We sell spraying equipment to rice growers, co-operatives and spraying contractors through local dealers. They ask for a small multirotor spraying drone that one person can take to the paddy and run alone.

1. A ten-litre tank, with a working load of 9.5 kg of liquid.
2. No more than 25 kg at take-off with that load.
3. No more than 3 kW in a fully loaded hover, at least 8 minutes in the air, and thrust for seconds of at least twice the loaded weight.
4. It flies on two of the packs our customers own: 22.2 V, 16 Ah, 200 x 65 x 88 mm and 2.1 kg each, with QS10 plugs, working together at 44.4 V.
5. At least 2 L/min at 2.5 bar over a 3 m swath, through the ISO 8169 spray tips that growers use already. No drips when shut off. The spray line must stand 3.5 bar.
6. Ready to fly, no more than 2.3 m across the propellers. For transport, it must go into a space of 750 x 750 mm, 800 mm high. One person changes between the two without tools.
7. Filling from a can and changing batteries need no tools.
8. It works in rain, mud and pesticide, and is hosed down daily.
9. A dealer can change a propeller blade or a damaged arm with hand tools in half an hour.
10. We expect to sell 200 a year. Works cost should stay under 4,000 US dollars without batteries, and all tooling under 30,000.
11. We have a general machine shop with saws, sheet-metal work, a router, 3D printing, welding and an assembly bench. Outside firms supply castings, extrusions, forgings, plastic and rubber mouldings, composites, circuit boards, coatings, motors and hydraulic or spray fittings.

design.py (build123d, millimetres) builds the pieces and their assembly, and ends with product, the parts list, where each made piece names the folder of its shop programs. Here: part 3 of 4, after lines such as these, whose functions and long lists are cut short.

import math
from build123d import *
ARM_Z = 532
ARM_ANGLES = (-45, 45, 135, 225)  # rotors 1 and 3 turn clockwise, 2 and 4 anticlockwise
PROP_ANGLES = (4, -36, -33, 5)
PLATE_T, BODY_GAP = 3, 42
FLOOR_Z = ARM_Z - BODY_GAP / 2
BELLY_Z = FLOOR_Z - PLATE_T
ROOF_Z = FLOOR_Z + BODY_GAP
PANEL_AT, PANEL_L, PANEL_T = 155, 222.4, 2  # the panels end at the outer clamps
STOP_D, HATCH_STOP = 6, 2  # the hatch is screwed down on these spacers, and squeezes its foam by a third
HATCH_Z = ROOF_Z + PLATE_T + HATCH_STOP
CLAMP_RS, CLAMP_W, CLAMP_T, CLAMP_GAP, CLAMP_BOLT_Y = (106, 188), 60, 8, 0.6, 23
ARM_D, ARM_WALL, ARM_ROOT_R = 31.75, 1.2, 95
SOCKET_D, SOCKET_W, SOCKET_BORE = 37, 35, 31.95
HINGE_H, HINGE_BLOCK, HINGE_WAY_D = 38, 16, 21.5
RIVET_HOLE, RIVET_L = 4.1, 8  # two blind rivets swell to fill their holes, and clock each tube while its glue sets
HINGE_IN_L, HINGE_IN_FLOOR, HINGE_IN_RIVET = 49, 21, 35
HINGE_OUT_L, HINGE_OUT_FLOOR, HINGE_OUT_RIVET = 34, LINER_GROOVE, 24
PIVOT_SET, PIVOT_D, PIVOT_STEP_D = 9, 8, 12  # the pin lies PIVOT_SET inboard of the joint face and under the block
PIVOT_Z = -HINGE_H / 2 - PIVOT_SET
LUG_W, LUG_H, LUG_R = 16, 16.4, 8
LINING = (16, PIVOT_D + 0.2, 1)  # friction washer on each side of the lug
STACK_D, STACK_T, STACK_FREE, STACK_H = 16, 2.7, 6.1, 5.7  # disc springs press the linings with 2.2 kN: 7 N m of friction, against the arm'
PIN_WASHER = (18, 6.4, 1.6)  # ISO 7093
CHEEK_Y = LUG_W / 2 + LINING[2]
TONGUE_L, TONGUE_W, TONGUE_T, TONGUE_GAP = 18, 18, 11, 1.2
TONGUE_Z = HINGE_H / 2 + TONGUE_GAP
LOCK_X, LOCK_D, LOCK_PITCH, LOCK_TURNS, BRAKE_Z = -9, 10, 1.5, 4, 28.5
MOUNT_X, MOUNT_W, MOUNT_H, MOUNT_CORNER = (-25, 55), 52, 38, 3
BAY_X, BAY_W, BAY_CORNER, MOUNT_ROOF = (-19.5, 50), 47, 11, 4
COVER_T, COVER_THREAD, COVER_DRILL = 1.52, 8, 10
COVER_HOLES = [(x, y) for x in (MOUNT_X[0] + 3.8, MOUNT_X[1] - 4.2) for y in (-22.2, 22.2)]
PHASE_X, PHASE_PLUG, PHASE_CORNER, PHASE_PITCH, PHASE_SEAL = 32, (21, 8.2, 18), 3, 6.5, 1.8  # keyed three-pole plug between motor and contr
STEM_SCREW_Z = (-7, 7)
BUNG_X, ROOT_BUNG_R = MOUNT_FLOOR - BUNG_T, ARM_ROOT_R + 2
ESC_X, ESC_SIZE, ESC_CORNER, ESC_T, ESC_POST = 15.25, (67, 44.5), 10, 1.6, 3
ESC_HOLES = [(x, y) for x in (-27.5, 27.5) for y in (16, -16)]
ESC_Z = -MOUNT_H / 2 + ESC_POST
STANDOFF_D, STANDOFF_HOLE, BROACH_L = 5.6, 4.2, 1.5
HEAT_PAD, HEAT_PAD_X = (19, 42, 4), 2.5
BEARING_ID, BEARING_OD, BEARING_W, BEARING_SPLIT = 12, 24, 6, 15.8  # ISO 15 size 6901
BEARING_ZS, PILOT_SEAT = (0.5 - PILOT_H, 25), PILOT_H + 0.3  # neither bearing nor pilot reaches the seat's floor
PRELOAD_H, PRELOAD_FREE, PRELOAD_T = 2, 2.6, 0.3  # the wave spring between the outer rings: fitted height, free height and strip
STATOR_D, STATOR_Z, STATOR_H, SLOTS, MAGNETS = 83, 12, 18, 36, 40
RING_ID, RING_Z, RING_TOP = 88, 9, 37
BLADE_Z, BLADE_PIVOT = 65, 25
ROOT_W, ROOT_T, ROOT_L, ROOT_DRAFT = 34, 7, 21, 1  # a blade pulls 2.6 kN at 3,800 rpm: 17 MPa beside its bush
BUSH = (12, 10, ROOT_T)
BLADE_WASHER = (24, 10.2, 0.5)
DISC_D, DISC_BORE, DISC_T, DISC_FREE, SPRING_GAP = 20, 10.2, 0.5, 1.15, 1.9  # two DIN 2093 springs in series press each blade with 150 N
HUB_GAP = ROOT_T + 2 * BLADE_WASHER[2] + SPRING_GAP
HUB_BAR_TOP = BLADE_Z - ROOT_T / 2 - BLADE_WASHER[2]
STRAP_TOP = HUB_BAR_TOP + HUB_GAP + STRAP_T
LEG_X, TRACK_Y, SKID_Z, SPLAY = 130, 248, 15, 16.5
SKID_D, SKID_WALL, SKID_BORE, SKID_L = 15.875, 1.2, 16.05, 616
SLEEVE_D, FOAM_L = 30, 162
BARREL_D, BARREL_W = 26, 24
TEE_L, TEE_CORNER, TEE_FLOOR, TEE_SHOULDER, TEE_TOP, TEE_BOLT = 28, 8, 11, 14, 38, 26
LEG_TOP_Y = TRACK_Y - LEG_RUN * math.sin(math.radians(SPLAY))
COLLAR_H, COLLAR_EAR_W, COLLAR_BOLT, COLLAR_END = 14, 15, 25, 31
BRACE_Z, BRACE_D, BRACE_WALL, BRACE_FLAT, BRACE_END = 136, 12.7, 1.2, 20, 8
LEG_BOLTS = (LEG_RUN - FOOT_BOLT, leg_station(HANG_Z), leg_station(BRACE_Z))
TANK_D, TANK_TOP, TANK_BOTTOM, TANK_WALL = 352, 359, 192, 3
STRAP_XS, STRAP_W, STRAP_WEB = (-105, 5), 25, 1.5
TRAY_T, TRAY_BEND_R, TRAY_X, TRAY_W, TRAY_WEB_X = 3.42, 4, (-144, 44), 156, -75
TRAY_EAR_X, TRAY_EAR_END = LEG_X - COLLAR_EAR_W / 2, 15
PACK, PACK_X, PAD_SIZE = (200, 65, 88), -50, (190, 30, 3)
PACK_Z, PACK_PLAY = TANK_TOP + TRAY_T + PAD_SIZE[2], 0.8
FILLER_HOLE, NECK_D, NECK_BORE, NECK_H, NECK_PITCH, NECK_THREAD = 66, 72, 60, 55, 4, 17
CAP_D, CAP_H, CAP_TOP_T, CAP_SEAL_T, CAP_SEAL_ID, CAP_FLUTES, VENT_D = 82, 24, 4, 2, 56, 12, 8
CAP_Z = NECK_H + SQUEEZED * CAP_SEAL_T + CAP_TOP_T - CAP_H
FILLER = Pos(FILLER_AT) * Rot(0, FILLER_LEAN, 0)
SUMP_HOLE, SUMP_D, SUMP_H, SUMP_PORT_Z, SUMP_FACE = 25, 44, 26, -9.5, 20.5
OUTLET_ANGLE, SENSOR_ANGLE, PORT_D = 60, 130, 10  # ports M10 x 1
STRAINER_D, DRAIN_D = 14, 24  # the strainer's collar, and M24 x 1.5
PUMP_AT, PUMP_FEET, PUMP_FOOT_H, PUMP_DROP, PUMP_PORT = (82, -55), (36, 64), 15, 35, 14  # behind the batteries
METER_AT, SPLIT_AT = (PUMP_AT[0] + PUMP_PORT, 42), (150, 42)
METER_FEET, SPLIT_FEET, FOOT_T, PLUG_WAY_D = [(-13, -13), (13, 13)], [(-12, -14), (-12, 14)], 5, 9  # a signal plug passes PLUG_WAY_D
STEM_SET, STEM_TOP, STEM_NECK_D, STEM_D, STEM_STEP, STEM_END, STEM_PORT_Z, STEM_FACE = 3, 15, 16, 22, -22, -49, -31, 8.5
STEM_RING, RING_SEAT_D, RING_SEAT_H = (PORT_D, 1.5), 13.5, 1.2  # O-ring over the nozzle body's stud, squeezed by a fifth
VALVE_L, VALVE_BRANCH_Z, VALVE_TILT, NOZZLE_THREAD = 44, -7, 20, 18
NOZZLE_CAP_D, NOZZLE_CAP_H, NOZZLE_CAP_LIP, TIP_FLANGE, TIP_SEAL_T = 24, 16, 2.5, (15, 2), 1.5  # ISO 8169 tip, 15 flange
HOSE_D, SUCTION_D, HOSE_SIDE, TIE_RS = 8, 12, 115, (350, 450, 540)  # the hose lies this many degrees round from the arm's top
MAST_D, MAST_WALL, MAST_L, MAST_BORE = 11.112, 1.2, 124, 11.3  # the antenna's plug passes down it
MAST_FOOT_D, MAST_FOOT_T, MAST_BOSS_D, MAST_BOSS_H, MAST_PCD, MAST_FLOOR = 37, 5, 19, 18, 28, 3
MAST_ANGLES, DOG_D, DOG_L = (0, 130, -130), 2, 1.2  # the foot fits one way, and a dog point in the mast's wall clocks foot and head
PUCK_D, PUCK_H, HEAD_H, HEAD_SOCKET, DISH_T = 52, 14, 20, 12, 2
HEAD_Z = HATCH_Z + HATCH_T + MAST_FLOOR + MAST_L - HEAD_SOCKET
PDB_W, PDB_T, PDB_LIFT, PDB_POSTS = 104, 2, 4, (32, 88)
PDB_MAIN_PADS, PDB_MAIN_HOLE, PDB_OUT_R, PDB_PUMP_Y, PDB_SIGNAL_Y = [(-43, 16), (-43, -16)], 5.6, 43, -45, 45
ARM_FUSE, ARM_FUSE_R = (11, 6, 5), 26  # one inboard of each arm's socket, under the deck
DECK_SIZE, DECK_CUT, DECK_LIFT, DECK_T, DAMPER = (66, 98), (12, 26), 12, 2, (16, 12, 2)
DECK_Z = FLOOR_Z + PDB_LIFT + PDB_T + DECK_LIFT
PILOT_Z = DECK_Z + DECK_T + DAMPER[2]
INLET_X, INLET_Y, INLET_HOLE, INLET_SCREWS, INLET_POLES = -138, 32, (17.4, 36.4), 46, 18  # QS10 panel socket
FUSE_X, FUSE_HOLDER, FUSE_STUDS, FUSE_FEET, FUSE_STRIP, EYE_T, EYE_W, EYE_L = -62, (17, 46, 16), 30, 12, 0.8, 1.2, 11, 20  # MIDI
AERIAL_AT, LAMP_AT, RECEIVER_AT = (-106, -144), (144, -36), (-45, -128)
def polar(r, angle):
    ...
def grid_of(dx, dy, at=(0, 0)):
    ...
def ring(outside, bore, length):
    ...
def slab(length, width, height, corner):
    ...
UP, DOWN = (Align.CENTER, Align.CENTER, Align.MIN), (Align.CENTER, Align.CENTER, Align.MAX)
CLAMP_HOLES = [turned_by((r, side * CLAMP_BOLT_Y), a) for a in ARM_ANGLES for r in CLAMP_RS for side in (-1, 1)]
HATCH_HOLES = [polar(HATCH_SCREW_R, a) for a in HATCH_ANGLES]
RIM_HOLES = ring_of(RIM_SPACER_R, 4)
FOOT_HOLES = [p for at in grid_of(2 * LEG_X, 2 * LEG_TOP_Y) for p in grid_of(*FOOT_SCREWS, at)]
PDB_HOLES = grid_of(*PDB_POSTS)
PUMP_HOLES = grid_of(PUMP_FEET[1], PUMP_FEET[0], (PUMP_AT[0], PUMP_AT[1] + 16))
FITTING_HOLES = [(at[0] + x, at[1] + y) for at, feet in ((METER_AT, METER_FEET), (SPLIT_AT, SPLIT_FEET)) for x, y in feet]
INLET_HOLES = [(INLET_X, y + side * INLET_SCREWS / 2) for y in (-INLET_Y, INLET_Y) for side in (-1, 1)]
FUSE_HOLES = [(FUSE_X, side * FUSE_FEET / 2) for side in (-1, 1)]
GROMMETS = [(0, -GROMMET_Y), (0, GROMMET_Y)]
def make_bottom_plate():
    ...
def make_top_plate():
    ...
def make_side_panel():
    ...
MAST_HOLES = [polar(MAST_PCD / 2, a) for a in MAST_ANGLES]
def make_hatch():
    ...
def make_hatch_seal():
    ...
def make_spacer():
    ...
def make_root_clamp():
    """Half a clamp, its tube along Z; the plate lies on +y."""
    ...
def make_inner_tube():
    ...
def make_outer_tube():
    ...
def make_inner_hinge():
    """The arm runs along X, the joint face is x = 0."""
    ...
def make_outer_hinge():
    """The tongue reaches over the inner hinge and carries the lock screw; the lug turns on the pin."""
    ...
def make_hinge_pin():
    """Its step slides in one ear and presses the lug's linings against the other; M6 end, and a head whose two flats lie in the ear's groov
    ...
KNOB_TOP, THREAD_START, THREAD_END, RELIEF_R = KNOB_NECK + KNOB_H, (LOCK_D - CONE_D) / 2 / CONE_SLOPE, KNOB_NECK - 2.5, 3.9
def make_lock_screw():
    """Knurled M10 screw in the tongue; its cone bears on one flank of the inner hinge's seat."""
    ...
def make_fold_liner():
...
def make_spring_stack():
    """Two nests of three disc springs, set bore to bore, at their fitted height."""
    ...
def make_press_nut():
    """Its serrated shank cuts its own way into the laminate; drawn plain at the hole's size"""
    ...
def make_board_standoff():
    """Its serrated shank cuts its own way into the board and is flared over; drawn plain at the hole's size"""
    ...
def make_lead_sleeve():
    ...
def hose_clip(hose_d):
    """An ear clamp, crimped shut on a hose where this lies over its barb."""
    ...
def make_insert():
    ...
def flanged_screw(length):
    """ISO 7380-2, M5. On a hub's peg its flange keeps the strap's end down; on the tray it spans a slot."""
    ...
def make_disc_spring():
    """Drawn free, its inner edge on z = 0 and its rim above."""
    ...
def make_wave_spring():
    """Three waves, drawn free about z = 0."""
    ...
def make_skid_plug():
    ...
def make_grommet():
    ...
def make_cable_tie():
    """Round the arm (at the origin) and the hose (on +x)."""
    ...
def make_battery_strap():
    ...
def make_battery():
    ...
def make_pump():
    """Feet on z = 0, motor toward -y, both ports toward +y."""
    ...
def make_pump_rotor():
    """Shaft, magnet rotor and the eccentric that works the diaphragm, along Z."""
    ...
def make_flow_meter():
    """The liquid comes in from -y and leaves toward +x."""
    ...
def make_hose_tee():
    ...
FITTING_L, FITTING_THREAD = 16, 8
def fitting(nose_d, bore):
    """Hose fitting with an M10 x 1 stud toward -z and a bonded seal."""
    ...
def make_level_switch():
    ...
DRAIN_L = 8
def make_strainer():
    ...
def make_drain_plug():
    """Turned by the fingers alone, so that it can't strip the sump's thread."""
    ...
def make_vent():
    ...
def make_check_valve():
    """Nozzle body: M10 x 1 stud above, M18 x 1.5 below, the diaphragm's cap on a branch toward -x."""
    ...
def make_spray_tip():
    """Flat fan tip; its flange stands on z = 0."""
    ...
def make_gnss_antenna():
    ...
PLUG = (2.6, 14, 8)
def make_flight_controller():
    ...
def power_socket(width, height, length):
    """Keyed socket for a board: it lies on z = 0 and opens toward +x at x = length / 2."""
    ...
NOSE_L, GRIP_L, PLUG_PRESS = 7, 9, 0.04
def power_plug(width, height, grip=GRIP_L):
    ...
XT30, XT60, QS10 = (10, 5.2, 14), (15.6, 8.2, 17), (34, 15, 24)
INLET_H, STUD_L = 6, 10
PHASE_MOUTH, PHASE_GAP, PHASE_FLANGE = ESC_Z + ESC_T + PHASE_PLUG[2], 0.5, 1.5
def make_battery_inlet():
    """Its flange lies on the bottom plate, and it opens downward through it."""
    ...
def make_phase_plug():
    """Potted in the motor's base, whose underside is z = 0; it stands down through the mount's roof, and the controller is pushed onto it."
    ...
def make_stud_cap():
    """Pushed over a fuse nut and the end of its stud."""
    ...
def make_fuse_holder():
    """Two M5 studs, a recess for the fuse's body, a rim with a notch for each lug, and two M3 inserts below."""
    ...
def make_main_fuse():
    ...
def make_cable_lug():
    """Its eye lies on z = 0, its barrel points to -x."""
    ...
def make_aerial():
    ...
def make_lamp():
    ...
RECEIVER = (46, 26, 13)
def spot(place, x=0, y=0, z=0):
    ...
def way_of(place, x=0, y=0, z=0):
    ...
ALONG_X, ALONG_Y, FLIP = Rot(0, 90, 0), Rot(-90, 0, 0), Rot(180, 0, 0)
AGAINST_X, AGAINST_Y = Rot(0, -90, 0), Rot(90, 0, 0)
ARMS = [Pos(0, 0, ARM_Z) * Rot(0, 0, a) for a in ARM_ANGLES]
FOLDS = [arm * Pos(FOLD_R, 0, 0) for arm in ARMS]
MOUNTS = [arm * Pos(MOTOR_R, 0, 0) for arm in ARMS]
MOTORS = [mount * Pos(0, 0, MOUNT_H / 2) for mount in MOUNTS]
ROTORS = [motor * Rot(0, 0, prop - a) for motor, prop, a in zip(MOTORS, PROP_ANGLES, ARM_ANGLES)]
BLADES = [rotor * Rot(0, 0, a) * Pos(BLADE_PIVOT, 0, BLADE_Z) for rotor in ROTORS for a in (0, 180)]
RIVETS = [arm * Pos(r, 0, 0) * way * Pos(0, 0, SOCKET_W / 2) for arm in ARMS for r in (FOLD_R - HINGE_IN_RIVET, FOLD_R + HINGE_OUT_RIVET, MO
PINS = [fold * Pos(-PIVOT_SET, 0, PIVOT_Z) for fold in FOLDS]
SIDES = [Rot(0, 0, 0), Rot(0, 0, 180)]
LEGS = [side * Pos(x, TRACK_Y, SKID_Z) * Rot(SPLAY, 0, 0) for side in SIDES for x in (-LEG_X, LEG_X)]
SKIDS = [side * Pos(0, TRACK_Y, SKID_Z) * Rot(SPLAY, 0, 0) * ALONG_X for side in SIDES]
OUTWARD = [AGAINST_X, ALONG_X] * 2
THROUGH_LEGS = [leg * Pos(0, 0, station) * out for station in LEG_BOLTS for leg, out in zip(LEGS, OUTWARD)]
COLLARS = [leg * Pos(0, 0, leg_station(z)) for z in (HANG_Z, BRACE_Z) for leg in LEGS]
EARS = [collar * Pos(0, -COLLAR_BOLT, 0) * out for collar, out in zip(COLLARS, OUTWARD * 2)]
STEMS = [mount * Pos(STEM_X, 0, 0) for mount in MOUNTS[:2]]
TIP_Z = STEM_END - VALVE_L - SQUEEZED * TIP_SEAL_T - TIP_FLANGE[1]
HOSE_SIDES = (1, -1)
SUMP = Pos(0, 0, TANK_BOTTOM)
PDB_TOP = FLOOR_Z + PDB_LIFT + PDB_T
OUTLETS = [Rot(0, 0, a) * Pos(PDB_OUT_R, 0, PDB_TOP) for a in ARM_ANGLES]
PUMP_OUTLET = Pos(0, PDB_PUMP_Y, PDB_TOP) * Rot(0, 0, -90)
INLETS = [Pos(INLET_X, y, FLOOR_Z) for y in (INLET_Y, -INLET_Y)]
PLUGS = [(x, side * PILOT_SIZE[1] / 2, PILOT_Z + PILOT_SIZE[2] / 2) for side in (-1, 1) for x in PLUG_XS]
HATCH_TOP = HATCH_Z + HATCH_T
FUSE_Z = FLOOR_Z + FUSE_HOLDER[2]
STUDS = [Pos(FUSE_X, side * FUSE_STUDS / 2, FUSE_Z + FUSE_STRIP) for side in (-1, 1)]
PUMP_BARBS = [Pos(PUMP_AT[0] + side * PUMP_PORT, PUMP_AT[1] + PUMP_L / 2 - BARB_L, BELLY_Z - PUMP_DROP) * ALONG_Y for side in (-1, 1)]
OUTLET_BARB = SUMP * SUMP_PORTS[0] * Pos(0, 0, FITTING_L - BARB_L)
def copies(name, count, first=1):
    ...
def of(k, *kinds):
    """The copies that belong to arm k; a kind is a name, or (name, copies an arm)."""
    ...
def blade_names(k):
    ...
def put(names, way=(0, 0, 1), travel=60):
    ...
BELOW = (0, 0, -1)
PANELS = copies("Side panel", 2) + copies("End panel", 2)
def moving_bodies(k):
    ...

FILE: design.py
def arm_joints(k):
    n = k + 1
    across = (ARM_ANGLES[k] + 90 - PROP_ANGLES[k] + 90) % 180 - 90
    return [
        # At 90 the arm hangs plumb on its stop; further on, the motor would swing into legs and tank.
        # The lock screw holds the open arm in flight; unlocked, the friction washers hold it at any angle.
        {"name": f"fold {n}", "type": "hinge", "on": "frame", "moves": f"arm {n}", "at": spot(FOLDS[k], -PIVOT_SET, 0, PIVOT_Z), "axis": way_of(ARMS[k], y=1), "range": [0, 90],
         "after": {f"lock {n}": 360 * LOCK_TURNS, f"rotor {n}": across}, "holds_by": [f"Friction washer-{2 * k + 1}", f"Inner hinge-{n}"]},
        {"name": f"lock {n}", "type": "screw", "pitch": LOCK_PITCH, "on": f"arm {n}", "moves": f"lock {n}", "at": spot(FOLDS[k], LOCK_X), "axis": [0, 0, 1], "range": [0, 360 * 7],
         "comes_out": True, "holds_by": of(k, "Lock brake", "Lock screw")},
        {"name": f"rotor {n}", "type": "hinge", "on": f"arm {n}", "moves": f"rotor {n}", "at": spot(MOTORS[k]), "axis": [0, 0, 1]},
        *[{"name": f"blade {n}{letter}", "type": "hinge", "on": f"rotor {n}", "moves": f"blade {n}{letter}", "at": spot(BLADES[2 * k + j]), "axis": [0, 0, 1], "range": [-90, 90],
           "holds_by": [f"Blade washer-{4 * k + 2 * j + 2}", blade_names(k)[j]]} for j, letter in enumerate("ab")]]


def arm_joins(k):
    n, rivets = k + 1, of(k, ("Tube rivet", 6))
    sockets = [("Inner tube", "Inner hinge"), ("Outer tube", "Outer hinge"), ("Outer tube", "Motor mount")]
    pairs = [*[(*pair, "glue") for pair in sockets], ("Stator", "Motor base", "glue"), ("Phase plug", "Motor base", "glue"), ("Magnet ring", "Bell", "glue"), ("Motor shaft", "Bell", "glue"),
             ("Phase socket", "Motor controller", "solder"), ("Phase plug", "Phase socket", "press"), ("Heat pad", "Motor controller", "glue"), ("Cover seal", "Mount cover", "glue"), ("Arm plug", "Arm socket", "press"),
             ("Cable bung", "Outer tube", "press"), ("Root bung", "Inner tube", "press"), ("Phase grommet", "Motor mount", "press"), ("Inner liner", "Inner hinge", "snap"), ("Outer liner", "Outer hinge", "snap")]
    joins = [[f"{a}-{n}", f"{b}-{n}", how] for a, b, how in pairs] + [[f"{name}-{n}", "Power board-1", "solder"] for name in ("Arm socket", "Arm fuse")]
    joins += [[rivet, f"{name}-{n}", "stake"] for j, rivet in enumerate(rivets) for name in sockets[j // 2]]
    joins += [[c, f"Outer hinge-{n}", "glue"] for c in of(k, ("Friction washer", 2))] + [[name, bush, "overmould"] for name, bush in zip(blade_names(k), of(k, ("Blade bush", 2)))]
    joins += [[f"Bearing outer ring-{2 * n}", f"Motor base-{n}", "glue"]]  # the lower outer ring floats, and the end screw clamps the inner rings
    # Every screw without a lock nut gets threadlocker, which also seals those in the mount's end wall; only those that spin are listed, as glue
    joins += [[f"Shaft screw-{n}", f"Motor shaft-{n}", "glue"], *[[c, f"Bell-{n}", "glue"] for c in of(k, ("Hub screw", 2))], *[[c, f"Prop hub-{n}", "glue"] for c in of(k, ("Blade bolt", 2))]]
    joins += [[c, f"Motor controller-{n}", "press"] for c in of(k, ("Board standoff", 4))]
    return joins + ([[c, f"Outer tube-{n}", "tie"] for c in of(k, ("Cable tie", len(TIE_RS)))] if k < 2 else [])


def arm_steps(k):
    """A whole arm is built and tried on the bench. Its loom is soldered to the controller first, and drawn plugs first through boom and root before the slit bungs and liners go on."""
    n, out, inward, left, right = k + 1, way_of(ARMS[k], 1), way_of(ARMS[k], -1), way_of(ARMS[k], y=1), way_of(ARMS[k], y=-1)
    bearing = lambda j: [f"Bearing outer ring-{2 * k + j}", f"Bearing inner ring-{2 * k + j}"]
    rivets, linings = of(k, ("Tube rivet", 6)), of(k, ("Friction washer", 2))
    return [
        {"group": f"bell {n}", "steps": [{"put": of(k, "Bell")}, put(of(k, "Motor shaft")), put(of(k, "Magnet ring"), BELOW)]},
        {"group": f"motor {n}", "steps": [{"put": of(k, "Motor base")}, put(bearing(2), BELOW), put(of(k, "Outer sleeve"), BELOW), put(of(k, "Inner sleeve"), BELOW), put(of(k, "Wave spring"), BELOW), put(bearing(1), BELOW),
                                          put(of(k, "Phase plug")), put(of(k, "Stator")), put(f"@bell {n}"), put(of(k, "Shaft washer"), BELOW), put(of(k, "Shaft screw"), BELOW)]},
        {"group": f"controller {n}", "steps": [{"put": of(k, "Motor controller")}, put(of(k, "Phase socket")), put(of(k, ("Board standoff", 4)), BELOW), put(of(k, "Heat pad"), BELOW),
                                               put(of(k, "Mount cover"), BELOW), put(of(k, ("Board screw", 4)), BELOW), put(of(k, "Cover seal"))]},
        {"group": f"root {n}", "steps": [{"put": of(k, "Inner hinge")}, put(of(k, "Inner tube"), inward), put(rivets[0], left), put(rivets[1], right), put(of(k, "Inner liner"), out), put(of(k, "Root bung"), inward)]},
        {"group": f"boom {n}", "steps": [{"put": of(k, "Outer tube")}, put(of(k, "Outer hinge"), inward), put(of(k, "Motor mount"), out), put(rivets[2::2], left), put(rivets[3::2], right),
                                         put(linings[0], right), put(linings[1], left), put(of(k, "Outer liner"), inward), {"put": of(k, "Cable bung"), "path": [way_of(ARMS[k], 25), [0, 0, -40]]},
                                         put(of(k, "Phase grommet")), put(f"@motor {n}"), put(of(k, ("Motor screw", 4)), BELOW), put(f"@controller {n}", BELOW), put(of(k, ("Cover screw", 4)), BELOW),
                                         *([put(of(k - 2, ("Blanking screw", 2)), out)] if k > 1 else [])]},
        {"group": f"arm {n}", "steps": [{"put": [f"@root {n}"]}, put(f"@boom {n}", out), put(of(k, "Hinge pin"), left), *[put(of(k, kind), right) for kind in ("Spring stack", "Pin washer", "Hinge nut")],
                                        put(of(k, "Lock screw")), put(of(k, "Lock brake"), left, 12)]},
        *[{"group": name, "steps": [{"put": [bush]}, put(name)]} for name, bush in zip(blade_names(k), of(k, ("Blade bush", 2)))],
        {"group": f"propeller {n}", "steps": [{"put": of(k, "Prop hub")}, put(of(k, ("Blade washer", 4))[::2]), *[put(f"@{name}") for name in blade_names(k)], put(of(k, ("Blade washer", 4))[1::2]),
                                              put(of(k, ("Disc spring", 4))[::2]), put(of(k, ("Disc spring", 4))[1::2]), put(of(k, "Hub strap")), put(of(k, ("Blade bolt", 2)))]}]


def leg_steps(k):
    leg, out = LEGS[k], way_of(LEGS[k] * OUTWARD[k], z=1)
    down = way_of(leg, z=-1)
    bolts, nuts = ([f"Leg {kind}-{k + 1 + 4 * row}" for row in range(len(LEG_BOLTS))] for kind in ("bolt", "nut"))
    return [put(of(k, "Leg"), down), put(of(k, "Leg collar"), down, 420), put(of(k + 4, "Leg collar"), down, 180), put(bolts, out), put(nuts, [-v for v in out], 12)]


def ear_steps(ks):
    return [step for k in ks for out in [way_of(EARS[k], z=1)] for step in (put(of(k, "Ear bolt"), out), {"put": of(k, "Ear nut"), "path": [[-12 * v for v in out], [0, 0, 40]]})]


def skid_steps(side):
    steps = [put(of(k, "Skid tee"), way_of(LEGS[k], z=-1)) for k in (2 * side, 2 * side + 1)] + [put(of(side, "Skid"), (1, 0, 0), SKID_L)]
    steps += [put(of(side, ("Tee bolt", 4)), way_of(LEGS[2 * side], y=1)), put(of(side, ("Tee nut", 4)), way_of(LEGS[2 * side], y=-1))]
    return steps + [put(of(k, kind), way_of(LEGS[k] * OUTWARD[k], z=1), FOAM_L + 10) for k in (2 * side, 2 * side + 1) for kind in ("Skid sleeve", "Skid plug")]


def nozzle_steps(k):
    arm = ARMS[k]
    return [{"group": f"tip {k + 1}", "steps": [{"put": of(k, "Nozzle cap")}, put(of(k, "Spray tip")), put(of(k, "Tip seal"))]},
            {"group": f"nozzle {k + 1}", "steps": [{"put": of(k, "Nozzle stem")}, put(of(k, "Stem ring"), BELOW), put(of(k, "Check valve"), BELOW), put(of(k, "Nozzle fitting"), way_of(arm, -1)), put(f"@tip {k + 1}", BELOW)]},
            put(f"@nozzle {k + 1}", way_of(arm, 1), 70), put(of(k, ("Stem screw", 2)), way_of(arm, 1)), {"put": of(k, ("Cable tie", len(TIE_RS))), "in_place": "tied"}]


def assembly_order():
    four, spacers, filler = range(4), len(HATCH_HOLES + RIM_HOLES), way_of(FILLER, z=1)
    return [
        {"put": ["Bottom plate-1"]}, put(copies("Leg socket", 4), BELOW), put(copies("Socket screw", 16)),
        put(copies("Spacer", spacers)), put(copies("Spacer screw", spacers), BELOW), put(copies("Grommet", 2), BELOW),
        put(copies("Battery inlet", 2)), put(copies("Inlet screw", 4), BELOW),
        put("Fuse holder-1"), put(copies("Holder screw", 2), BELOW), put("Main fuse-1"), put(copies("Cable lug", 2)), put(copies("Fuse nut", 2)), put(copies("Stud cap", 2)),
        put(copies("Press nut", 8)), put(["Aerial-1", "Status lamp-1"], BELOW), put(["Aerial nut-1", "Lamp nut-1"]), put("Receiver-1"),
        {"group": "power", "steps": [{"put": ["Power board-1"]}, put(copies("Arm fuse", 4)), put(copies("Arm socket", 4) + ["Pump socket-1"])]},
        put(copies("Board spacer", 4)), put("@power"), put(copies("Deck post", 4)), put(copies("Post screw", 4), BELOW),
        put("Deck-1"), put(copies("Deck screw", 4)), put(copies("Damper", 4)), put("Flight controller-1"),
        *[step for k in four for step in arm_steps(k)],
        put(copies("Root clamp", 8)), *[put(f"@arm {k + 1}") for k in four], put(copies("Root clamp", 8, 9)),
        *[put(of(k, "Arm plug"), way_of(ARMS[k], 1), 12) for k in four], put("Pump plug-1", (0, -1, 0), 12),
        put(copies("Signal plug", 6), (0, -1, 0), 12), put(copies("Signal plug", 5, 7), (0, 1, 0), 12),
        put(PANELS), put("Top plate-1"), put(copies("Clocking screw", 4)), put(copies("Clamp bolt", 16)), put(copies("Clamp nut", 16), BELOW, 12), put(copies("Rim screw", 4)),
        {"group": "mast", "steps": [{"put": ["Hatch-1"]}, put("Mast foot-1"), put(copies("Mast screw", 3), BELOW), put("Mast-1"), put("Mast head-1"), put(copies("Mast set screw", 2), (-1, 0, 0), 20),
                                    put("GNSS antenna-1"), put(copies("Antenna screw", 2), BELOW, 12), put("Lead sleeve-1", BELOW)]},
        put("Hatch seal-1"), put(copies("Hatch stop", len(HATCH_HOLES))), put("@mast"), put(copies("Hatch screw", len(HATCH_HOLES))),
        *[step for k in four for step in leg_steps(k)], put(["Pump-1", "Pump rotor-1"], BELOW), put(copies("Pump screw", 4), BELOW), put(["Suction clip-1", "Delivery clip-1"], (0, 1, 0), 12),
        put(["Flow meter-1", "Hose tee-1"], BELOW), put(copies("Fitting screw", 4), BELOW),
        {"group": "tank", "steps": [{"put": ["Tank-1"]}, put(copies("Tank insert", len(INSERT_PLACES))), put("Filler neck-1", filler), put("Sump-1", BELOW),
                                    put("Outlet fitting-1", way_of(SUMP_PORTS[0], z=1), 12), put("Suction clip-2", way_of(SUMP_PORTS[0], z=1), 12), put("Level switch-1", way_of(SUMP_PORTS[1], z=1), 12),
                                    put(["Strainer-1", "Drain plug-1"], BELOW, 70), put("Tray-1"), put(copies("Tray screw", len(INSERT_PLACES))), put(copies("Battery pad", 2))]},
        put("@tank", BELOW, 450), *ear_steps(four),
        put("Front brace-1", BELOW, 150), put("Rear brace-1", BELOW, 150), *ear_steps(range(4, 8)), *skid_steps(0), *skid_steps(1), *nozzle_steps(0), *nozzle_steps(1),
        {"group": "cap", "steps": [{"put": ["Filler cap-1"]}, put("Cap seal-1", way_of(FILLER, z=-1)), put("Vent-1", filler)]}, put("@cap", filler, 25),
        *[{"put": [name], "path": [[0, 0, 11], [-260, 0, 0]]} for name in copies("Battery", 2)], {"put": copies("Battery strap", 2), "in_place": "threaded"}, put(copies("Battery plug", 2), BELOW, 12),
        *[put(f"@propeller {k + 1}") for k in four], put(copies("Hub screw", 8))]


def thread(male, d, pitch, start, end):
    return {"male": male, "d": d, "pitch": pitch, "from": list(start), "to": list(end)}


def made(folder, material, finish, **more):
    return {"folder": folder, "material": material, "finish": finish, **more}


def unit(name, finish, grams, **more):
    return {"bought": name, "finish": finish, "grams": grams, **more}


ALUMINIUM, SHEET, STAINLESS, LAMINATE, BLACK = "aluminium 6061-T6", "aluminium 5052-H32", "stainless steel 303", "phenolic laminate", "black anodised"
MOTOR_UNIT, PUMP_UNIT = "frameless outrunner motor 8318, 100 rpm/V, 44.4 V, 35 A, 63 A peak", "diaphragm pump with brushless motor and controller, 44.4 V 60 W, 5 L/min, 0.35 MPa, IP67"
A2 = {"material": "stainless steel 304", "finish": "stainless steel"}
STRAINER_UNIT = "PP thumb plug M24 x 1.5 with FKM seal and 50 mesh strainer on a matt black PP cage"  # a bright cage would throw the level switch's light back
STUD = [thread(True, PORT_D, 1, (0, 0, 0), (0, 0, -FITTING_THREAD))]

if __name__ == "__main__":
    spacer, clamp, panel, grommet = make_spacer(), make_root_clamp(), make_side_panel(), make_grommet()
    inner_tube, outer_tube, inner_hinge, outer_hinge, pin, knob = make_inner_tube(), make_outer_tube(), make_inner_hinge(), make_outer_hinge(), make_hinge_pin(), make_lock_screw()

    mount, cover, controller, heat_pad, bung, phase_grommet = make_motor_mount(), make_mount_cover(), make_controller_board(), make_heat_pad(), make_cable_bung(), make_phase_grommet()
    base, bell, shaft, stator, magnets, outer_sleeve, inner_sleeve = make_motor_base(), make_bell(), make_motor_shaft(), make_stator(), make_magnet_ring(), make_outer_sleeve(), make_inner_sleeve()
    outer_ring, inner_ring = ring(BEARING_OD, BEARING_SPLIT + 0.1, BEARING_W), ring(BEARING_SPLIT, BEARING_ID, BEARING_W)
    hub, strap, cw, ccw, blade_bolt, blade_washer = make_prop_hub(), make_hub_strap(), make_cw_blade(), make_ccw_blade(), flanged_screw(8), ring(*BLADE_WASHER)
    leg, socket, tee, collar, brace, skid, sleeve, plug = make_leg(), make_leg_socket(), make_skid_tee(), make_leg_collar(), make_brace(), make_skid(), make_skid_sleeve(), make_skid_plug()
    battery, pad, battery_strap, inlet = make_battery(), make_battery_pad(), make_battery_strap(), make_battery_inlet()
    stem, push_in, valve, tip, tip_seal, nozzle_cap, tie = make_nozzle_stem(), fitting(12, 5), make_check_valve(), make_spray_tip(), ring(TIP_FLANGE[0], 6, TIP_SEAL_T), make_nozzle_cap(), make_cable_tie()
    arm_socket, arm_plug, battery_plug, signal_plug, damper = power_socket(*XT60), power_plug(*XT60[:2]), power_plug(*QS10), Box(PLUG[0] + PLUG_PRESS, *PLUG[1:]), slab(*DAMPER, 2)
    standoff, board_spacer, deck_post, shaft_washer, set_screw = make_board_standoff(), ring(6, 3.2, PDB_LIFT), hexagon(5.5, 3, DECK_LIFT), make_shaft_washer(), make_set_screw()
    m3x6, m3x8, m3x10, m3x16 = (button_screw(3, length) for length in (6, 8, 10, 16))
    m4x40, tray_screw, m5x12, cap4x20, press_nut, arm_fuse, insert = button_screw(4, 40), flanged_screw(10), button_screw(5, 12), cap_screw(4, 20), make_press_nut(), Box(*ARM_FUSE, align=UP), make_insert()
    cap3x12, cap3x30, cap4x10, cap4x25, cap4x55 = cap_screw(3, 12), cap_screw(3, 30), cap_screw(4, 10), cap_screw(4, 25), cap_screw(4, 55)
    m3_nut, m4_nut, m5_nut, m6_nut, disc_spring, wave_spring = lock_nut(3), lock_nut(4), lock_nut(5), lock_nut(6), make_disc_spring(), make_wave_spring()
    rivet, lining, spring_stack, pin_washer, bush, dog_screw, stud_cap = make_tube_rivet(), ring(*LINING), make_spring_stack(), ring(*PIN_WASHER), ring(*BUSH), make_dog_screw(), make_stud_cap()
    cover_seal, phase_plug, phase_socket, stem_ring = make_cover_seal(), make_phase_plug(), power_socket(*PHASE_PLUG), Torus(sum(STEM_RING) / 2, STEM_RING[1] / 2)
    liner, hatch_stop, lug, suction_clip = make_fold_liner(), ring(STOP_D, 3.2, HATCH_STOP), make_cable_lug(), hose_clip(SUCTION_D)

    assembly = Compound(children=[
        Pos(0, 0, BELLY_Z) * make_bottom_plate(),  # Bottom plate-1
        Pos(0, 0, ROOF_Z) * make_top_plate(),  # Top plate-1
        *[Rot(0, 0, a) * Pos(0, PANEL_AT + PANEL_T / 2, ARM_Z) * AGAINST_Y * panel for a in (0, 180)],  # Side panel
        *[Rot(0, 0, a) * Pos(0, PANEL_AT + PANEL_T / 2, ARM_Z) * AGAINST_Y * panel for a in (90, 270)],  # End panel
        *[Pos(x, y, FLOOR_Z) * spacer for x, y in HATCH_HOLES + RIM_HOLES],  # Spacer
        *[Pos(x, y, BELLY_Z) * FLIP * m3x10 for x, y in HATCH_HOLES + RIM_HOLES],  # Spacer screw
        *[Pos(x, y, ROOF_Z + PLATE_T) * m3x10 for x, y in RIM_HOLES],  # Rim screw
        *[arm * Pos(r, 0, 0) * Rot(half, 0, 0) * Plane.YZ.location * clamp for half in (180, 0) for arm in ARMS for r in CLAMP_RS],  # Root clamp
        *[Pos(*polar(CLAMP_RS[0], a), ROOF_Z + PLATE_T) * m3x10 for a in ARM_ANGLES],  # Clocking screw
        *[Pos(x, y, ROOF_Z + PLATE_T) * cap4x55 for x, y in CLAMP_HOLES],  # Clamp bolt
        *[Pos(x, y, BELLY_Z) * FLIP * m4_nut for x, y in CLAMP_HOLES],  # Clamp nut
        Pos(0, 0, ROOF_Z + PLATE_T) * make_hatch_seal(),  # Hatch seal-1
        *[Pos(x, y, ROOF_Z + PLATE_T) * hatch_stop for x, y in HATCH_HOLES],  # Hatch stop
        Pos(0, 0, HATCH_Z) * make_hatch(),  # Hatch-1
        *[Pos(x, y, HATCH_TOP) * m3x16 for x, y in HATCH_HOLES],  # Hatch screw
        Pos(0, 0, HATCH_TOP) * make_mast_foot(),  # Mast foot-1
        *[Pos(x, y, HATCH_Z) * FLIP * m3x8 for x, y in MAST_HOLES],  # Mast screw
        Pos(0, 0, HATCH_Z) * make_lead_sleeve(),  # Lead sleeve-1
        Pos(0, 0, HATCH_TOP + MAST_FLOOR) * make_mast(),  # Mast-1
        Pos(0, 0, HEAD_Z) * make_mast_head(),  # Mast head-1
        *[Pos(-MAST_D / 2, 0, HATCH_TOP + MAST_FLOOR + z) * AGAINST_X * dog_screw for z in DOG_ZS],  # Mast set screw
        Pos(0, 0, HEAD_Z + HEAD_H) * make_gnss_antenna(),  # GNSS antenna-1
        *[Pos(x, y, HEAD_Z + HEAD_H - DISH_T) * FLIP * m3x6 for x, y in PUCK_HOLES],  # Antenna screw

        *[arm * Pos(ARM_ROOT_R, 0, 0) * ALONG_X * inner_tube for arm in ARMS],  # Inner tube
        *[fold * inner_hinge for fold in FOLDS],  # Inner hinge
        *[fold * outer_hinge for fold in FOLDS],  # Outer hinge
        *[place * Pos(0, CHEEK_Y, 0) * ALONG_Y * pin for place in PINS],  # Hinge pin
        *[place * way * Pos(0, 0, LUG_W / 2) * lining for place in PINS for way in (AGAINST_Y, ALONG_Y)],  # Friction washer
        *[place * AGAINST_Y * Pos(0, 0, SOCKET_W / 2) * spring_stack for place in PINS],  # Spring stack
        *[place * AGAINST_Y * Pos(0, 0, SOCKET_W / 2 + STACK_H) * pin_washer for place in PINS],  # Pin washer
        *[place * AGAINST_Y * Pos(0, 0, SOCKET_W / 2 + STACK_H + PIN_WASHER[2]) * m6_nut for place in PINS],  # Hinge nut
        *[fold * Pos(LOCK_X, 0, HINGE_H / 2) * knob for fold in FOLDS],  # Lock screw
        *[fold * Pos(LOCK_X, TONGUE_W / 2, BRAKE_Z) * ALONG_Y * set_screw for fold in FOLDS],  # Lock brake
        *[fold * Pos(-HINGE_IN_FLOOR, 0, 0) * ALONG_X * liner for fold in FOLDS],  # Inner liner
        *[fold * ALONG_X * liner for fold in FOLDS],  # Outer liner
        *[fold * Pos(HINGE_OUT_FLOOR, 0, 0) * ALONG_X * outer_tube for fold in FOLDS],  # Outer tube
        *[place * rivet for place in RIVETS],  # Tube rivet
        *[place * mount for place in MOUNTS],  # Motor mount
        *[place * Plane.YZ.offset(BUNG_X).location * bung for place in MOUNTS],  # Cable bung
        *[arm * Plane.YZ.offset(ROOT_BUNG_R).location * bung for arm in ARMS],  # Root bung
        *[place * Pos(PHASE_X, 0, -MOUNT_ROOF) * phase_grommet for place in MOTORS],  # Phase grommet
        *[place * Pos(0, 0, -MOUNT_H / 2 - COVER_T) * cover for place in MOUNTS],  # Mount cover
        *[place * Pos(0, 0, -MOUNT_H / 2) * cover_seal for place in MOUNTS],  # Cover seal
        *[place * Pos(MOUNT_X[1], 0, z) * ALONG_X * m3x6 for place in MOUNTS[2:] for z in STEM_SCREW_Z],  # Blanking screw
        *[place * Pos(x, y, -MOUNT_H / 2 - COVER_T) * FLIP * m3x8 for place in MOUNTS for x, y in COVER_HOLES],  # Cover screw
        *[place * Pos(ESC_X + x, y, ESC_Z) * standoff for place in MOUNTS for x, y in ESC_HOLES],  # Board standoff
        *[place * Pos(ESC_X + HEAT_PAD_X, 0, -MOUNT_H / 2) * heat_pad for place in MOUNTS],  # Heat pad
        *[place * Pos(ESC_X, 0, ESC_Z) * controller for place in MOUNTS],  # Motor controller
        *[place * Pos(PHASE_X + PHASE_PLUG[1] / 2, 0, PHASE_MOUTH - PHASE_PLUG[2] / 2) * AGAINST_X * phase_socket for place in MOUNTS],  # Phase socket
        *[place * Pos(ESC_X + x, y, -MOUNT_H / 2 - COVER_T) * FLIP * m3x6 for place in MOUNTS for x, y in ESC_HOLES],  # Board screw

        *[motor * base for motor in MOTORS],  # Motor base
        *[motor * Pos(PHASE_X, 0, 0) * phase_plug for motor in MOTORS],  # Phase plug
        *[motor * Pos(x, y, -MOUNT_ROOF) * FLIP * cap4x10 for motor in MOTORS for x, y in MOTOR_HOLES],  # Motor screw
        *[motor * Pos(0, 0, STATOR_Z) * stator for motor in MOTORS],  # Stator
        *[motor * Pos(0, 0, z) * outer_ring for motor in MOTORS for z in BEARING_ZS],  # Bearing outer ring
        *[motor * Pos(0, 0, z) * inner_ring for motor in MOTORS for z in BEARING_ZS],  # Bearing inner ring
        *[motor * Pos(0, 0, BEARING_ZS[0] + BEARING_W + PRELOAD_H / 2) * wave_spring for motor in MOTORS],  # Wave spring
        *[motor * Pos(0, 0, BEARING_ZS[0] + BEARING_W + PRELOAD_H) * outer_sleeve for motor in MOTORS],  # Outer sleeve
        *[motor * Pos(0, 0, BEARING_ZS[0] + BEARING_W) * inner_sleeve for motor in MOTORS],  # Inner sleeve
        *[rotor * shaft for rotor in ROTORS],  # Motor shaft
        *[rotor * Pos(0, 0, BEARING_ZS[0] - SHAFT_WASHER[2]) * shaft_washer for rotor in ROTORS],  # Shaft washer
        *[rotor * Pos(0, 0, BEARING_ZS[0] - SHAFT_WASHER[2]) * FLIP * m5x12 for rotor in ROTORS],  # Shaft screw
        *[rotor * bell for rotor in ROTORS],  # Bell
        *[rotor * Pos(0, 0, RING_Z) * magnets for rotor in ROTORS],  # Magnet ring
        *[rotor * hub for rotor in ROTORS],  # Prop hub
        *[rotor * Pos(0, 0, HUB_BAR_TOP + HUB_GAP) * strap for rotor in ROTORS],  # Hub strap
        *[rotor * Pos(x, y, STRAP_TOP) * m4x40 for rotor in ROTORS for x, y in HUB_HOLES],  # Hub screw
        *[place * cw for place in BLADES[0:2] + BLADES[4:6]],  # CW blade
        *[place * ccw for place in BLADES[2:4] + BLADES[6:8]],  # CCW blade
        *[place * Pos(0, 0, -ROOT_T / 2) * bush for place in BLADES],  # Blade bush
        *[place * Pos(0, 0, z) * blade_washer for place in BLADES for z in (HUB_BAR_TOP - BLADE_Z, ROOT_T / 2)],  # Blade washer
        *[place * Pos(0, 0, ROOT_T / 2 + BLADE_WASHER[2] + SPRING_GAP / 2) * way * disc_spring for place in BLADES for way in (FLIP, Location())],  # Disc spring
        *[place * Pos(0, 0, STRAP_TOP - BLADE_Z) * blade_bolt for place in BLADES],  # Blade bolt

        *[side * Pos(x, LEG_TOP_Y, BELLY_Z) * socket for side in SIDES for x in (-LEG_X, LEG_X)],  # Leg socket
        *[Pos(x, y, FLOOR_Z) * m3x10 for x, y in FOOT_HOLES],  # Socket screw
        *[place * Pos(0, 0, TEE_FLOOR) * leg for place in LEGS],  # Leg
        *[place * Pos(0, 0, BARREL_W / 2) * cap3x30 for place in THROUGH_LEGS],  # Leg bolt
        *[place * Pos(0, 0, -BARREL_W / 2) * FLIP * m3_nut for place in THROUGH_LEGS],  # Leg nut
        *[place * collar for place in COLLARS],  # Leg collar
        *[place * Pos(0, 0, COLLAR_EAR_W / 2) * cap4x25 for place in EARS],  # Ear bolt
        *[place * Pos(0, 0, -COLLAR_EAR_W / 2 - t) * FLIP * m4_nut for place, t in zip(EARS, [TRAY_T] * 4 + [2 * BRACE_WALL] * 4)],  # Ear nut
        Pos(BRACE_WALL - TRAY_EAR_X, 0, BRACE_Z) * ALONG_Y * brace,  # Front brace-1
        Pos(TRAY_EAR_X - BRACE_WALL, 0, BRACE_Z) * ALONG_Y * brace,  # Rear brace-1
        *[place * tee for place in LEGS],  # Skid tee
        *[place * Pos(0, BARREL_W / 2, z) * ALONG_Y * cap3x30 for place in LEGS for z in (0, TEE_BOLT)],  # Tee bolt
        *[place * Pos(0, -BARREL_W / 2, z) * AGAINST_Y * m3_nut for place in LEGS for z in (0, TEE_BOLT)],  # Tee nut
        *[place * Pos(0, 0, -SKID_L / 2) * skid for place in SKIDS],  # Skid
        *[place * end * Pos(0, 0, SKID_L / 2 - FOAM_L) * sleeve for place in SKIDS for end in (FLIP, Location())],  # Skid sleeve
        *[place * end * Pos(0, 0, SKID_L / 2) * plug for place in SKIDS for end in (FLIP, Location())],  # Skid plug

        Location() * make_tank(),  # Tank-1
        *[Pos(x, y, TANK_TOP) * insert for x, y in INSERT_PLACES],  # Tank insert
        FILLER * make_filler_neck(),  # Filler neck-1
        FILLER * Pos(0, 0, CAP_Z) * make_filler_cap(),  # Filler cap-1
        FILLER * Pos(0, 0, CAP_Z + CAP_DEPTH - CAP_SEAL_T) * make_cap_seal(),  # Cap seal-1
        FILLER * Pos(0, 0, CAP_Z + CAP_H) * make_vent(),  # Vent-1
        SUMP * make_sump(),  # Sump-1
        SUMP * Rot(0, 0, OUTLET_ANGLE) * make_strainer(),  # Strainer-1
        SUMP * Pos(0, 0, -SUMP_H) * FLIP * make_drain_plug(),  # Drain plug-1
        SUMP * SUMP_PORTS[0] * fitting(9.5, 7),  # Outlet fitting-1
        SUMP * SUMP_PORTS[1] * make_level_switch(),  # Level switch-1
        Pos(0, 0, TANK_TOP) * make_tray(),  # Tray-1
        *[Pos(x, y, TANK_TOP + TRAY_T) * tray_screw for x, y in INSERT_PLACES],  # Tray screw
        *[Pos(PACK_X, side * PACK[1] / 2, TANK_TOP + TRAY_T) * pad for side in (1, -1)],  # Battery pad
        *[Pos(PACK_X, side * PACK[1] / 2, PACK_Z) * battery for side in (1, -1)],  # Battery
        *[Pos(x, 0, TANK_TOP) * battery_strap for x in STRAP_XS],  # Battery strap

        Pos(*PUMP_AT, BELLY_Z) * make_pump(),  # Pump-1
        Pos(*PUMP_AT, BELLY_Z - PUMP_DROP) * ALONG_Y * make_pump_rotor(),  # Pump rotor-1
        *[Pos(x, y, FLOOR_Z) * press_nut for x, y in PUMP_HOLES + FITTING_HOLES],  # Press nut
        *[Pos(x, y, BELLY_Z - PUMP_FOOT_H) * FLIP * cap4x20 for x, y in PUMP_HOLES],  # Pump screw
        *[place * Pos(0, 0, 1) * suction_clip for place in (PUMP_BARBS[0], OUTLET_BARB * Rot(0, 0, 90))],  # Suction clip
        PUMP_BARBS[1] * Pos(0, 0, 1) * hose_clip(HOSE_D),  # Delivery clip-1
        Pos(*METER_AT, BELLY_Z) * make_flow_meter(),  # Flow meter-1
        Pos(*SPLIT_AT, BELLY_Z) * make_hose_tee(),  # Hose tee-1
        *[Pos(x, y, BELLY_Z - FOOT_T) * FLIP * cap4x10 for x, y in FITTING_HOLES],  # Fitting screw
        *[place * stem for place in STEMS],  # Nozzle stem
        *[place * Pos(STEM_SEAT_X, 0, z) * ALONG_X * cap3x12 for place in STEMS for z in STEM_SCREW_Z],  # Stem screw
        *[place * Pos(-STEM_FACE, 0, STEM_PORT_Z) * AGAINST_X * push_in for place in STEMS],  # Nozzle fitting
        *[place * Pos(0, 0, STEM_END + RING_SEAT_H / 2) * stem_ring for place in STEMS],  # Stem ring
        *[place * Pos(0, 0, STEM_END) * valve for place in STEMS],  # Check valve
        *[place * Pos(0, 0, TIP_Z + TIP_FLANGE[1]) * tip_seal for place in STEMS],  # Tip seal
        *[place * Pos(0, 0, TIP_Z) * Rot(0, 0, turn) * tip for place, turn in zip(STEMS, (0, -90))],  # Spray tip
        *[place * Pos(0, 0, TIP_Z - NOZZLE_CAP_LIP) * nozzle_cap for place in STEMS],  # Nozzle cap
        *[arm * Pos(r, 0, 0) * Rot(-side * HOSE_SIDE, 0, 0) * AGAINST_X * tie for arm, side in zip(ARMS, HOSE_SIDES) for r in TIE_RS],  # Cable tie

        *[Pos(x, y, FLOOR_Z) * board_spacer for x, y in PDB_HOLES],  # Board spacer
        Pos(0, 0, FLOOR_Z + PDB_LIFT) * make_power_board(),  # Power board-1
        *[Pos(x, y, PDB_TOP) * deck_post for x, y in PDB_HOLES],  # Deck post
        *[Pos(x, y, BELLY_Z) * FLIP * m3x16 for x, y in PDB_HOLES],  # Post screw
        *[place * arm_socket for place in OUTLETS],  # Arm socket
        *[place * Pos(ARM_FUSE_R - PDB_OUT_R, 0, 0) * arm_fuse for place in OUTLETS],  # Arm fuse
        *[place * Pos(XT60[2] / 2, 0, XT60[1] / 2) * arm_plug for place in OUTLETS],  # Arm plug
        PUMP_OUTLET * power_socket(*XT30),  # Pump socket-1
        PUMP_OUTLET * Pos(XT30[2] / 2, 0, XT30[1] / 2) * power_plug(*XT30[:2]),  # Pump plug-1
        Pos(0, 0, DECK_Z) * make_deck(),  # Deck-1
        *[Pos(x, y, DECK_Z + DECK_T) * m3x6 for x, y in PDB_HOLES],  # Deck screw
        *[Pos(x, y, DECK_Z + DECK_T) * damper for x, y in grid_of(36, 22)],  # Damper
        Pos(0, 0, PILOT_Z) * make_flight_controller(),  # Flight controller-1
        *[Pos(place) * signal_plug for place in PLUGS[:8] + PLUGS[9:]],  # Signal plug
        Pos(*RECEIVER_AT, FLOOR_Z) * slab(*RECEIVER, 3),  # Receiver-1
        Pos(*AERIAL_AT, BELLY_Z) * make_aerial(),  # Aerial-1
        Pos(*AERIAL_AT, FLOOR_Z) * hexagon(8, 6.3, 2),  # Aerial nut-1
        Pos(*LAMP_AT, BELLY_Z) * make_lamp(),  # Status lamp-1
        Pos(*LAMP_AT, FLOOR_Z) * hexagon(14, 12, 2.5),  # Lamp nut-1
        *[Pos(x, y, BELLY_Z) * grommet for x, y in GROMMETS],  # Grommet
        *[place * inlet for place in INLETS],  # Battery inlet
        *[Pos(x, y, BELLY_Z) * FLIP * m3x8 for x, y in INLET_HOLES],  # Inlet screw
        *[place * Pos(0, 0, -PLATE_T) * ALONG_X * battery_plug for place in INLETS],  # Battery plug
        Pos(FUSE_X, 0, FLOOR_Z) * make_fuse_holder(),  # Fuse holder-1
        *[Pos(x, y, BELLY_Z) * FLIP * m3x8 for x, y in FUSE_HOLES],  # Holder screw
        Pos(FUSE_X, 0, FUSE_Z) * make_main_fuse(),  # Main fuse-1
        *[stud * lug for stud in STUDS],  # Cable lug
        *[stud * Pos(0, 0, EYE_T) * m5_nut for stud in STUDS],  # Fuse nut
        *[stud * Pos(0, 0, EYE_T + 0.5) * stud_cap for stud in STUDS],  # Stud cap
    ])

    product = {
        "name": "Ten-litre crop-spraying quadcopter",
        "yearly": 200,
        "pieces": {
            "Bottom plate": made("bottom_plate", LAMINATE, "black plastic"),
            "Top plate": made("top_plate", LAMINATE, "black plastic"),
            "Side panel": made("side_panel", "ASA", "#d4d6e0 plastic"),
            "End panel": made("side_panel", "ASA", "black plastic"),
            "Spacer": made("spacer", ALUMINIUM, BLACK),
            "Root clamp": made("root_clamp", ALUMINIUM, BLACK),
            "Hatch seal": made("hatch_seal", "foam", "black foam"),
            "Hatch": made("hatch", LAMINATE, "black plastic"),
            "Mast foot": made("mast_foot", ALUMINIUM, BLACK),
            "Mast": made("mast", ALUMINIUM, BLACK),
            "Mast head": made("mast_head", ALUMINIUM, BLACK),
            "Inner tube": made("inner_tube", ALUMINIUM, BLACK),
            "Outer tube": made("outer_tube", ALUMINIUM, BLACK),
            "Inner hinge": made("inner_hinge", ALUMINIUM, BLACK),
            "Outer hinge": made("outer_hinge", ALUMINIUM, BLACK, threads=[thread(False, LOCK_D, LOCK_PITCH, (LOCK_X, 0, TONGUE_Z), (LOCK_X, 0, TONGUE_Z + TONGUE_T))]),
            "Hinge pin": made("hinge_pin", STAINLESS, "stainless steel"),
            "Lock screw": made("lock_screw", STAINLESS, "blackened steel", threads=[thread(True, LOCK_D, LOCK_PITCH, (0, 0, THREAD_END), (0, 0, THREAD_START))]),
            "Motor mount": made("motor_mount", ALUMINIUM, BLACK),
            "Mount cover": made("mount_cover", SHEET, BLACK),
            "Cover seal": made("cover_seal", "foam", "black foam"),
            "Phase grommet": made("phase_grommet", "rubber EPDM", "black rubber"),
            "Cable bung": made("cable_bung", "rubber EPDM", "black rubber"),
            "Root bung": made("cable_bung", "rubber EPDM", "black rubber"),
            "Heat pad": made("heat_pad", "silicone", "grey rubber"),
            "Motor controller": made("controller_board", "FR4", "green"),
            "Motor base": made("motor_base", ALUMINIUM, BLACK),
            "Bell": made("bell", ALUMINIUM, BLACK),
            "Motor shaft": made("motor_shaft", STAINLESS, "stainless steel"),
            "Outer sleeve": made("outer_sleeve", ALUMINIUM, "aluminium"),
            "Inner sleeve": made("inner_sleeve", STAINLESS, "stainless steel"),
            "Shaft washer": made("shaft_washer", STAINLESS, "stainless steel"),
            "Prop hub": made("prop_hub", ALUMINIUM, BLACK),
            "Hub strap": made("hub_strap", ALUMINIUM, BLACK),
            "CW blade": made("cw_blade", "PA6-GF30", "black plastic"),
            "CCW blade": made("ccw_blade", "PA6-GF30", "black plastic"),
            "Leg socket": made("leg_socket", ALUMINIUM, BLACK),
            "Leg": made("leg", ALUMINIUM, BLACK),
            "Leg collar": made("leg_collar", ALUMINIUM, BLACK),
            "Front brace": made("brace", ALUMINIUM, "#a8322a paint"),
            "Rear brace": made("brace", ALUMINIUM, "black paint"),
            "Skid tee": made("skid_tee", ALUMINIUM, BLACK),
            "Skid": made("skid", ALUMINIUM, BLACK),
            "Skid sleeve": made("skid_sleeve", "foam", "black foam"),
            "Tank": made("tank", "HDPE", "#d9d6c3 plastic"),
            "Filler neck": made("filler_neck", "HDPE", "white plastic", threads=[thread(True, NECK_D, NECK_PITCH, (0, 0, NECK_H - NECK_THREAD), (0, 0, NECK_H - 1))]),
            "Filler cap": made("filler_cap", "HDPE", "white plastic", threads=[thread(False, NECK_D, NECK_PITCH, (0, 0, 0), (0, 0, CAP_DEPTH - CAP_RELIEF))]),
            "Cap seal": made("cap_seal", "rubber FKM", "black rubber"),
            "Sump": made("sump", "HDPE", "#d9d6c3 plastic"),
            "Tray": made("tray", SHEET, BLACK),
            "Battery pad": made("battery_pad", "rubber EPDM", "black rubber"),
            "Nozzle stem": made("nozzle_stem", "acetal (POM)", "black plastic"),
            "Nozzle cap": made("nozzle_cap", "acetal (POM)", "black plastic"),
            "Power board": made("power_board", "FR4", "green"),
            "Deck": made("deck", LAMINATE, "black plastic"),

            "Stator": unit(MOTOR_UNIT, "copper", 340, material="copper"),
            "Magnet ring": unit(MOTOR_UNIT, "blackened steel", 150, material="steel"),
            "Bearing outer ring": {"bought": "BEARING 6901"},
            "Bearing inner ring": {"bought": "BEARING 6901"},
            "Battery": unit("lithium-polymer pack 6S 22.2 V 16 Ah, 15C and 30C in bursts, with protection and thermistor", "#3c3846 plastic", 2100),
            "Battery strap": unit("hook-and-loop battery strap 25 x 550", "black fabric", 12, material="fabric", flexible=True),
            "Battery inlet": unit("QS10 panel socket, 180 A, 400 A peak", "black plastic", 35, threads=[thread(False, 3, 0.5, (0, y, 0), (0, y, 5)) for y in (-INLET_SCREWS / 2, INLET_SCREWS / 2)]),
            "Battery plug": unit("QS10 anti-spark plug, 180 A, 400 A peak", "black plastic", 30),
            "Main fuse": unit("MIDI bolt-down fuse 175 A, 58 V", "grey plastic", 4),
            "Fuse holder": unit("MIDI fuse holder, 200 A, M5 studs, brass M3 inserts", "black plastic", 24,
                                threads=[*[thread(True, 5, 0.8, (0, y, FUSE_HOLDER[2]), (0, y, FUSE_HOLDER[2] + STUD_L)) for y in (-FUSE_STUDS / 2, FUSE_STUDS / 2)],
                                         *[thread(False, 3, 0.5, (0, y, 0), (0, y, 6)) for _, y in FUSE_HOLES]]),
            "Cable lug": unit("crimp ring lug M5 for 6 AWG", "tin", 5, material="copper"),
            "Arm socket": unit("XT60PW-F board socket, 60 A, 100 A peak", "yellow plastic", 4),
            "Arm fuse": unit("surface-mount fuse 60 A, 75 V DC", "white plastic", 1),

            "Arm plug": unit("XT60 plug, 60 A, 100 A peak", "yellow plastic", 4),
            "Phase socket": unit("upright three-pole board socket with 3.5 mm bullet contacts, 60 A, 100 A peak", "yellow plastic", 5),
            "Phase plug": unit("flanged three-pole plug with 3.5 mm bullet contacts, potted, 60 A, 100 A peak", "black plastic", 7),
            "Pump socket": unit("XT30PW-F board socket, 15 A", "yellow plastic", 2),
            "Pump plug": unit("XT30 plug, 15 A", "yellow plastic", 1),
            "Signal plug": unit("keyed 2.54 mm signal plug", "black plastic", 0.5),
            "Flight controller": unit("agricultural flight controller with IMU and barometer, 5 V 3 W", "dark grey plastic", 55),
            "Damper": unit("self-adhesive damping pad 16 x 12 x 2", "grey foam", 0.2, material="foam"),
            "Receiver": unit("2.4 GHz receiver with telemetry, 5 V 0.7 W", "black plastic", 18),
            "Aerial": unit("2.4 GHz whip aerial with SMA bulkhead", "black plastic", 12, threads=[thread(True, 6.3, 0.7, (0, 0, 0), (0, 0, 8))]),
            "Aerial nut": unit("SMA bulkhead nut 1/4-36", "brass", 0.5, threads=[thread(False, 6.3, 0.7, (0, 0, 0), (0, 0, 2))]),
            "GNSS antenna": unit("GNSS antenna with compass, 5 V 0.5 W, brass M3 inserts", "white plastic", 32, threads=[thread(False, 3, 0.5, (x, y, 0), (x, y, 6)) for x, y in PUCK_HOLES]),
            "Status lamp": unit("three-colour LED status lamp M12, 5 V 1 W", "clear", 8, threads=[thread(True, 12, 0.75, (0, 0, 0), (0, 0, 12))]),
            "Lamp nut": unit("panel nut M12 x 0.75", "nickel", 1, threads=[thread(False, 12, 0.75, (0, 0, 0), (0, 0, 2.5))]),
            "Grommet": unit("rubber grommet 8 x 12 x 3", "black rubber", 0.7, material="rubber EPDM"),
            **{name: unit("split rubber grommet 12 x 18 x 4", "black rubber", 1.4, material="rubber EPDM") for name in ("Inner liner", "Outer liner")},
            "Stud cap": unit("push-on insulating cap for M5 nuts", "red rubber", 0.5, material="TPE"),
            "Lead sleeve": unit("split flanged rubber cable sleeve 3 x 9 x 6", "black rubber", 0.5, material="rubber EPDM"),
            "Suction clip": unit("stepless ear hose clamp for 12 mm hose", "stainless steel", 1.2, material="stainless steel 304"),
            "Delivery clip": unit("stepless ear hose clamp for 8 mm hose", "stainless steel", 0.9, material="stainless steel 304"),
            "Pump": unit(PUMP_UNIT, "#55565a plastic", 320),
            "Pump rotor": unit(PUMP_UNIT, "steel", 70),
            "Flow meter": unit("turbine flow meter 0.3 to 6 L/min, 8 mm push-in, with mounting foot, 5 V", "black plastic", 35),
            "Hose tee": unit("8 mm push-in tee with mounting foot", "black plastic", 12),
            "Nozzle fitting": unit("8 mm push-in fitting M10 x 1 with FKM seal", "black plastic", 6, threads=STUD),
            "Outlet fitting": unit("hose barb M10 x 1 with FKM seal, for 12 x 9 hose", "white plastic", 3, threads=STUD),
            "Level switch": unit("optical level switch M10 x 1 with FKM seal, 5 V", "black plastic", 5, threads=STUD),
            "Strainer": unit(STRAINER_UNIT, "black plastic", 6),
            "Drain plug": unit(STRAINER_UNIT, "#d9d6c3 plastic", 7, threads=[thread(True, DRAIN_D, 1.5, (0, 0, 0), (0, 0, -DRAIN_L))]),
            "Vent": unit("umbrella vent valve M8 x 1 with FKM seal, lets air in at 0.5 kPa", "black plastic", 1, threads=[thread(True, VENT_D, 1, (0, 0, 0), (0, 0, -CAP_TOP_T))]),
            "Check valve": unit("nozzle body with diaphragm check valve, opens at 0.07 MPa", "black plastic", 24,
                                threads=[thread(True, PORT_D, 1, (0, 0, 0), (0, 0, FITTING_THREAD)), thread(True, NOZZLE_THREAD, 1.5, (0, 0, -VALVE_L + 9), (0, 0, -VALVE_L))]),
            "Spray tip": unit("ISO 8169 flat fan tip 110-03, 1.1 L/min at 0.25 MPa", "dark blue plastic", 2),
            "Tip seal": unit("FKM tip gasket 15 x 6 x 1.5", "black rubber", 0.3, material="rubber FKM"),
            "Stem ring": {"bought": "ORING 10x1.5", "material": "rubber FKM", "finish": "black rubber"},
            "Cable tie": unit("cable tie 4.8 x 160", "black plastic", 1, material="PA6", flexible=True),
            "Skid plug": unit("ribbed tube plug for 16 mm tube", "black rubber", 3, material="TPE"),
            "Blade bolt": unit("ISO 7380-2 flanged button screw M5 x 8, A2", "stainless steel", 2.5, threads=[thread(True, 5, 0.8, (0, 0, 0), (0, 0, -8))]),
            "Tray screw": unit("ISO 7380-2 flanged button screw M5 x 10, A2", "stainless steel", 2.8, material="stainless steel 304", threads=[thread(True, 5, 0.8, (0, 0, 0), (0, 0, -10))]),
            "Blade bush": unit("bronze bush 10 x 12 x 7, knurled outside", "bronze", 2.1, material="phosphor bronze"),
            "Blade washer": unit("nylon shim washer 10.2 x 24 x 0.5", "white plastic", 0.2, material="PA6"),
            "Disc spring": unit("disc spring DIN 2093 C 20 x 10.2 x 0.5, stainless", "stainless steel", 0.9, flexible=True),
            "Spring stack": unit(f"stack of six disc springs DIN 2093 A 16 x 8.2 x 0.9, stainless, {STACK_FREE} high when free", "stainless steel", 6.3),
            "Friction washer": unit("phenolic friction washer 8.2 x 16 x 1", "brown plastic", 0.2, material=LAMINATE),
            "Pin washer": unit("ISO 7093 washer M6, A2", "stainless steel", 2.8, material="stainless steel 304"),
            "Wave spring": unit("wave spring washer for a 24 mm bearing bore, 21 x 23.6 x 0.3, stainless", "stainless steel", 0.25, flexible=True),
            "Tube rivet": unit(f"ISO 16585 closed-end blind rivet 4 x {RIVET_L}, A2", "stainless steel", 0.8, material="stainless steel 304", set=True),
            "Lock brake": unit("set screw M3 x 4 with nylon tip, A2", "stainless steel", 0.2, threads=[thread(True, 3, 0.5, (0, 0, 0), (0, 0, -4))]),
            "Hatch stop": unit("aluminium spacer 3.2 x 6 x 2", "aluminium", 0.1, material=ALUMINIUM),
            "Board spacer": unit("aluminium spacer 3.2 x 6 x 4", "aluminium", 0.2, material=ALUMINIUM),
            "Deck post": unit("aluminium hexagon standoff M3 x 12", "aluminium", 0.7, material=ALUMINIUM, threads=[thread(False, 3, 0.5, (0, 0, 0), (0, 0, DECK_LIFT))]),
            "Board standoff": unit("broach-and-flare standoff M3 x 3 for circuit boards, hole 4.2", "stainless steel", 0.5, threads=[thread(False, 3, 0.5, (0, 0, -ESC_POST), (0, 0, BROACH_L))]),
            "Press nut": unit("broaching nut M4 for laminates, hole 6.4", "stainless steel", 1, threads=[thread(False, 4, 0.7, (0, 0, -BROACH_L), (0, 0, 2))]),
            "Tank insert": {"bought": "INSERT M5x8"},
            "Mast set screw": unit("ISO 4028 dog-point set screw M3 x 5, A2", "stainless steel", 0.2, threads=[thread(True, 3, 0.5, (0, 0, 0), (0, 0, 5 - DOG_L))]),
            **{name: {"bought": size, **A2} for size, names in {
                "ISO7380 M3x6": ["Board screw", "Deck screw", "Blanking screw", "Antenna screw"], "ISO7380 M3x8": ["Mast screw", "Cover screw", "Inlet screw", "Holder screw"],
                "ISO7380 M3x10": ["Spacer screw", "Rim screw", "Socket screw", "Clocking screw"], "ISO7380 M3x16": ["Hatch screw", "Post screw"],
                "ISO4762 M4x20": ["Pump screw"], "ISO7380 M4x40": ["Hub screw"], "ISO7380 M5x12": ["Shaft screw"],
                "ISO4762 M3x12": ["Stem screw"], "ISO4762 M3x30": ["Leg bolt", "Tee bolt"], "ISO4762 M4x10": ["Motor screw", "Fitting screw"], "ISO4762 M4x25": ["Ear bolt"], "ISO4762 M4x55": ["Clamp bolt"],
                "ISO10511 M3": ["Leg nut", "Tee nut"], "ISO10511 M4": ["Clamp nut", "Ear nut"], "ISO7040 M5": ["Fuse nut"], "ISO7040 M6": ["Hinge nut"]}.items() for name in names},
        },
        "bodies": {"frame": ["Bottom plate-1"], **{name: parts for k in range(4) for name, parts in moving_bodies(k).items()}, "pump rotor": ["Pump rotor-1"], "cap": ["Filler cap-1", "Cap seal-1", "Vent-1"]},
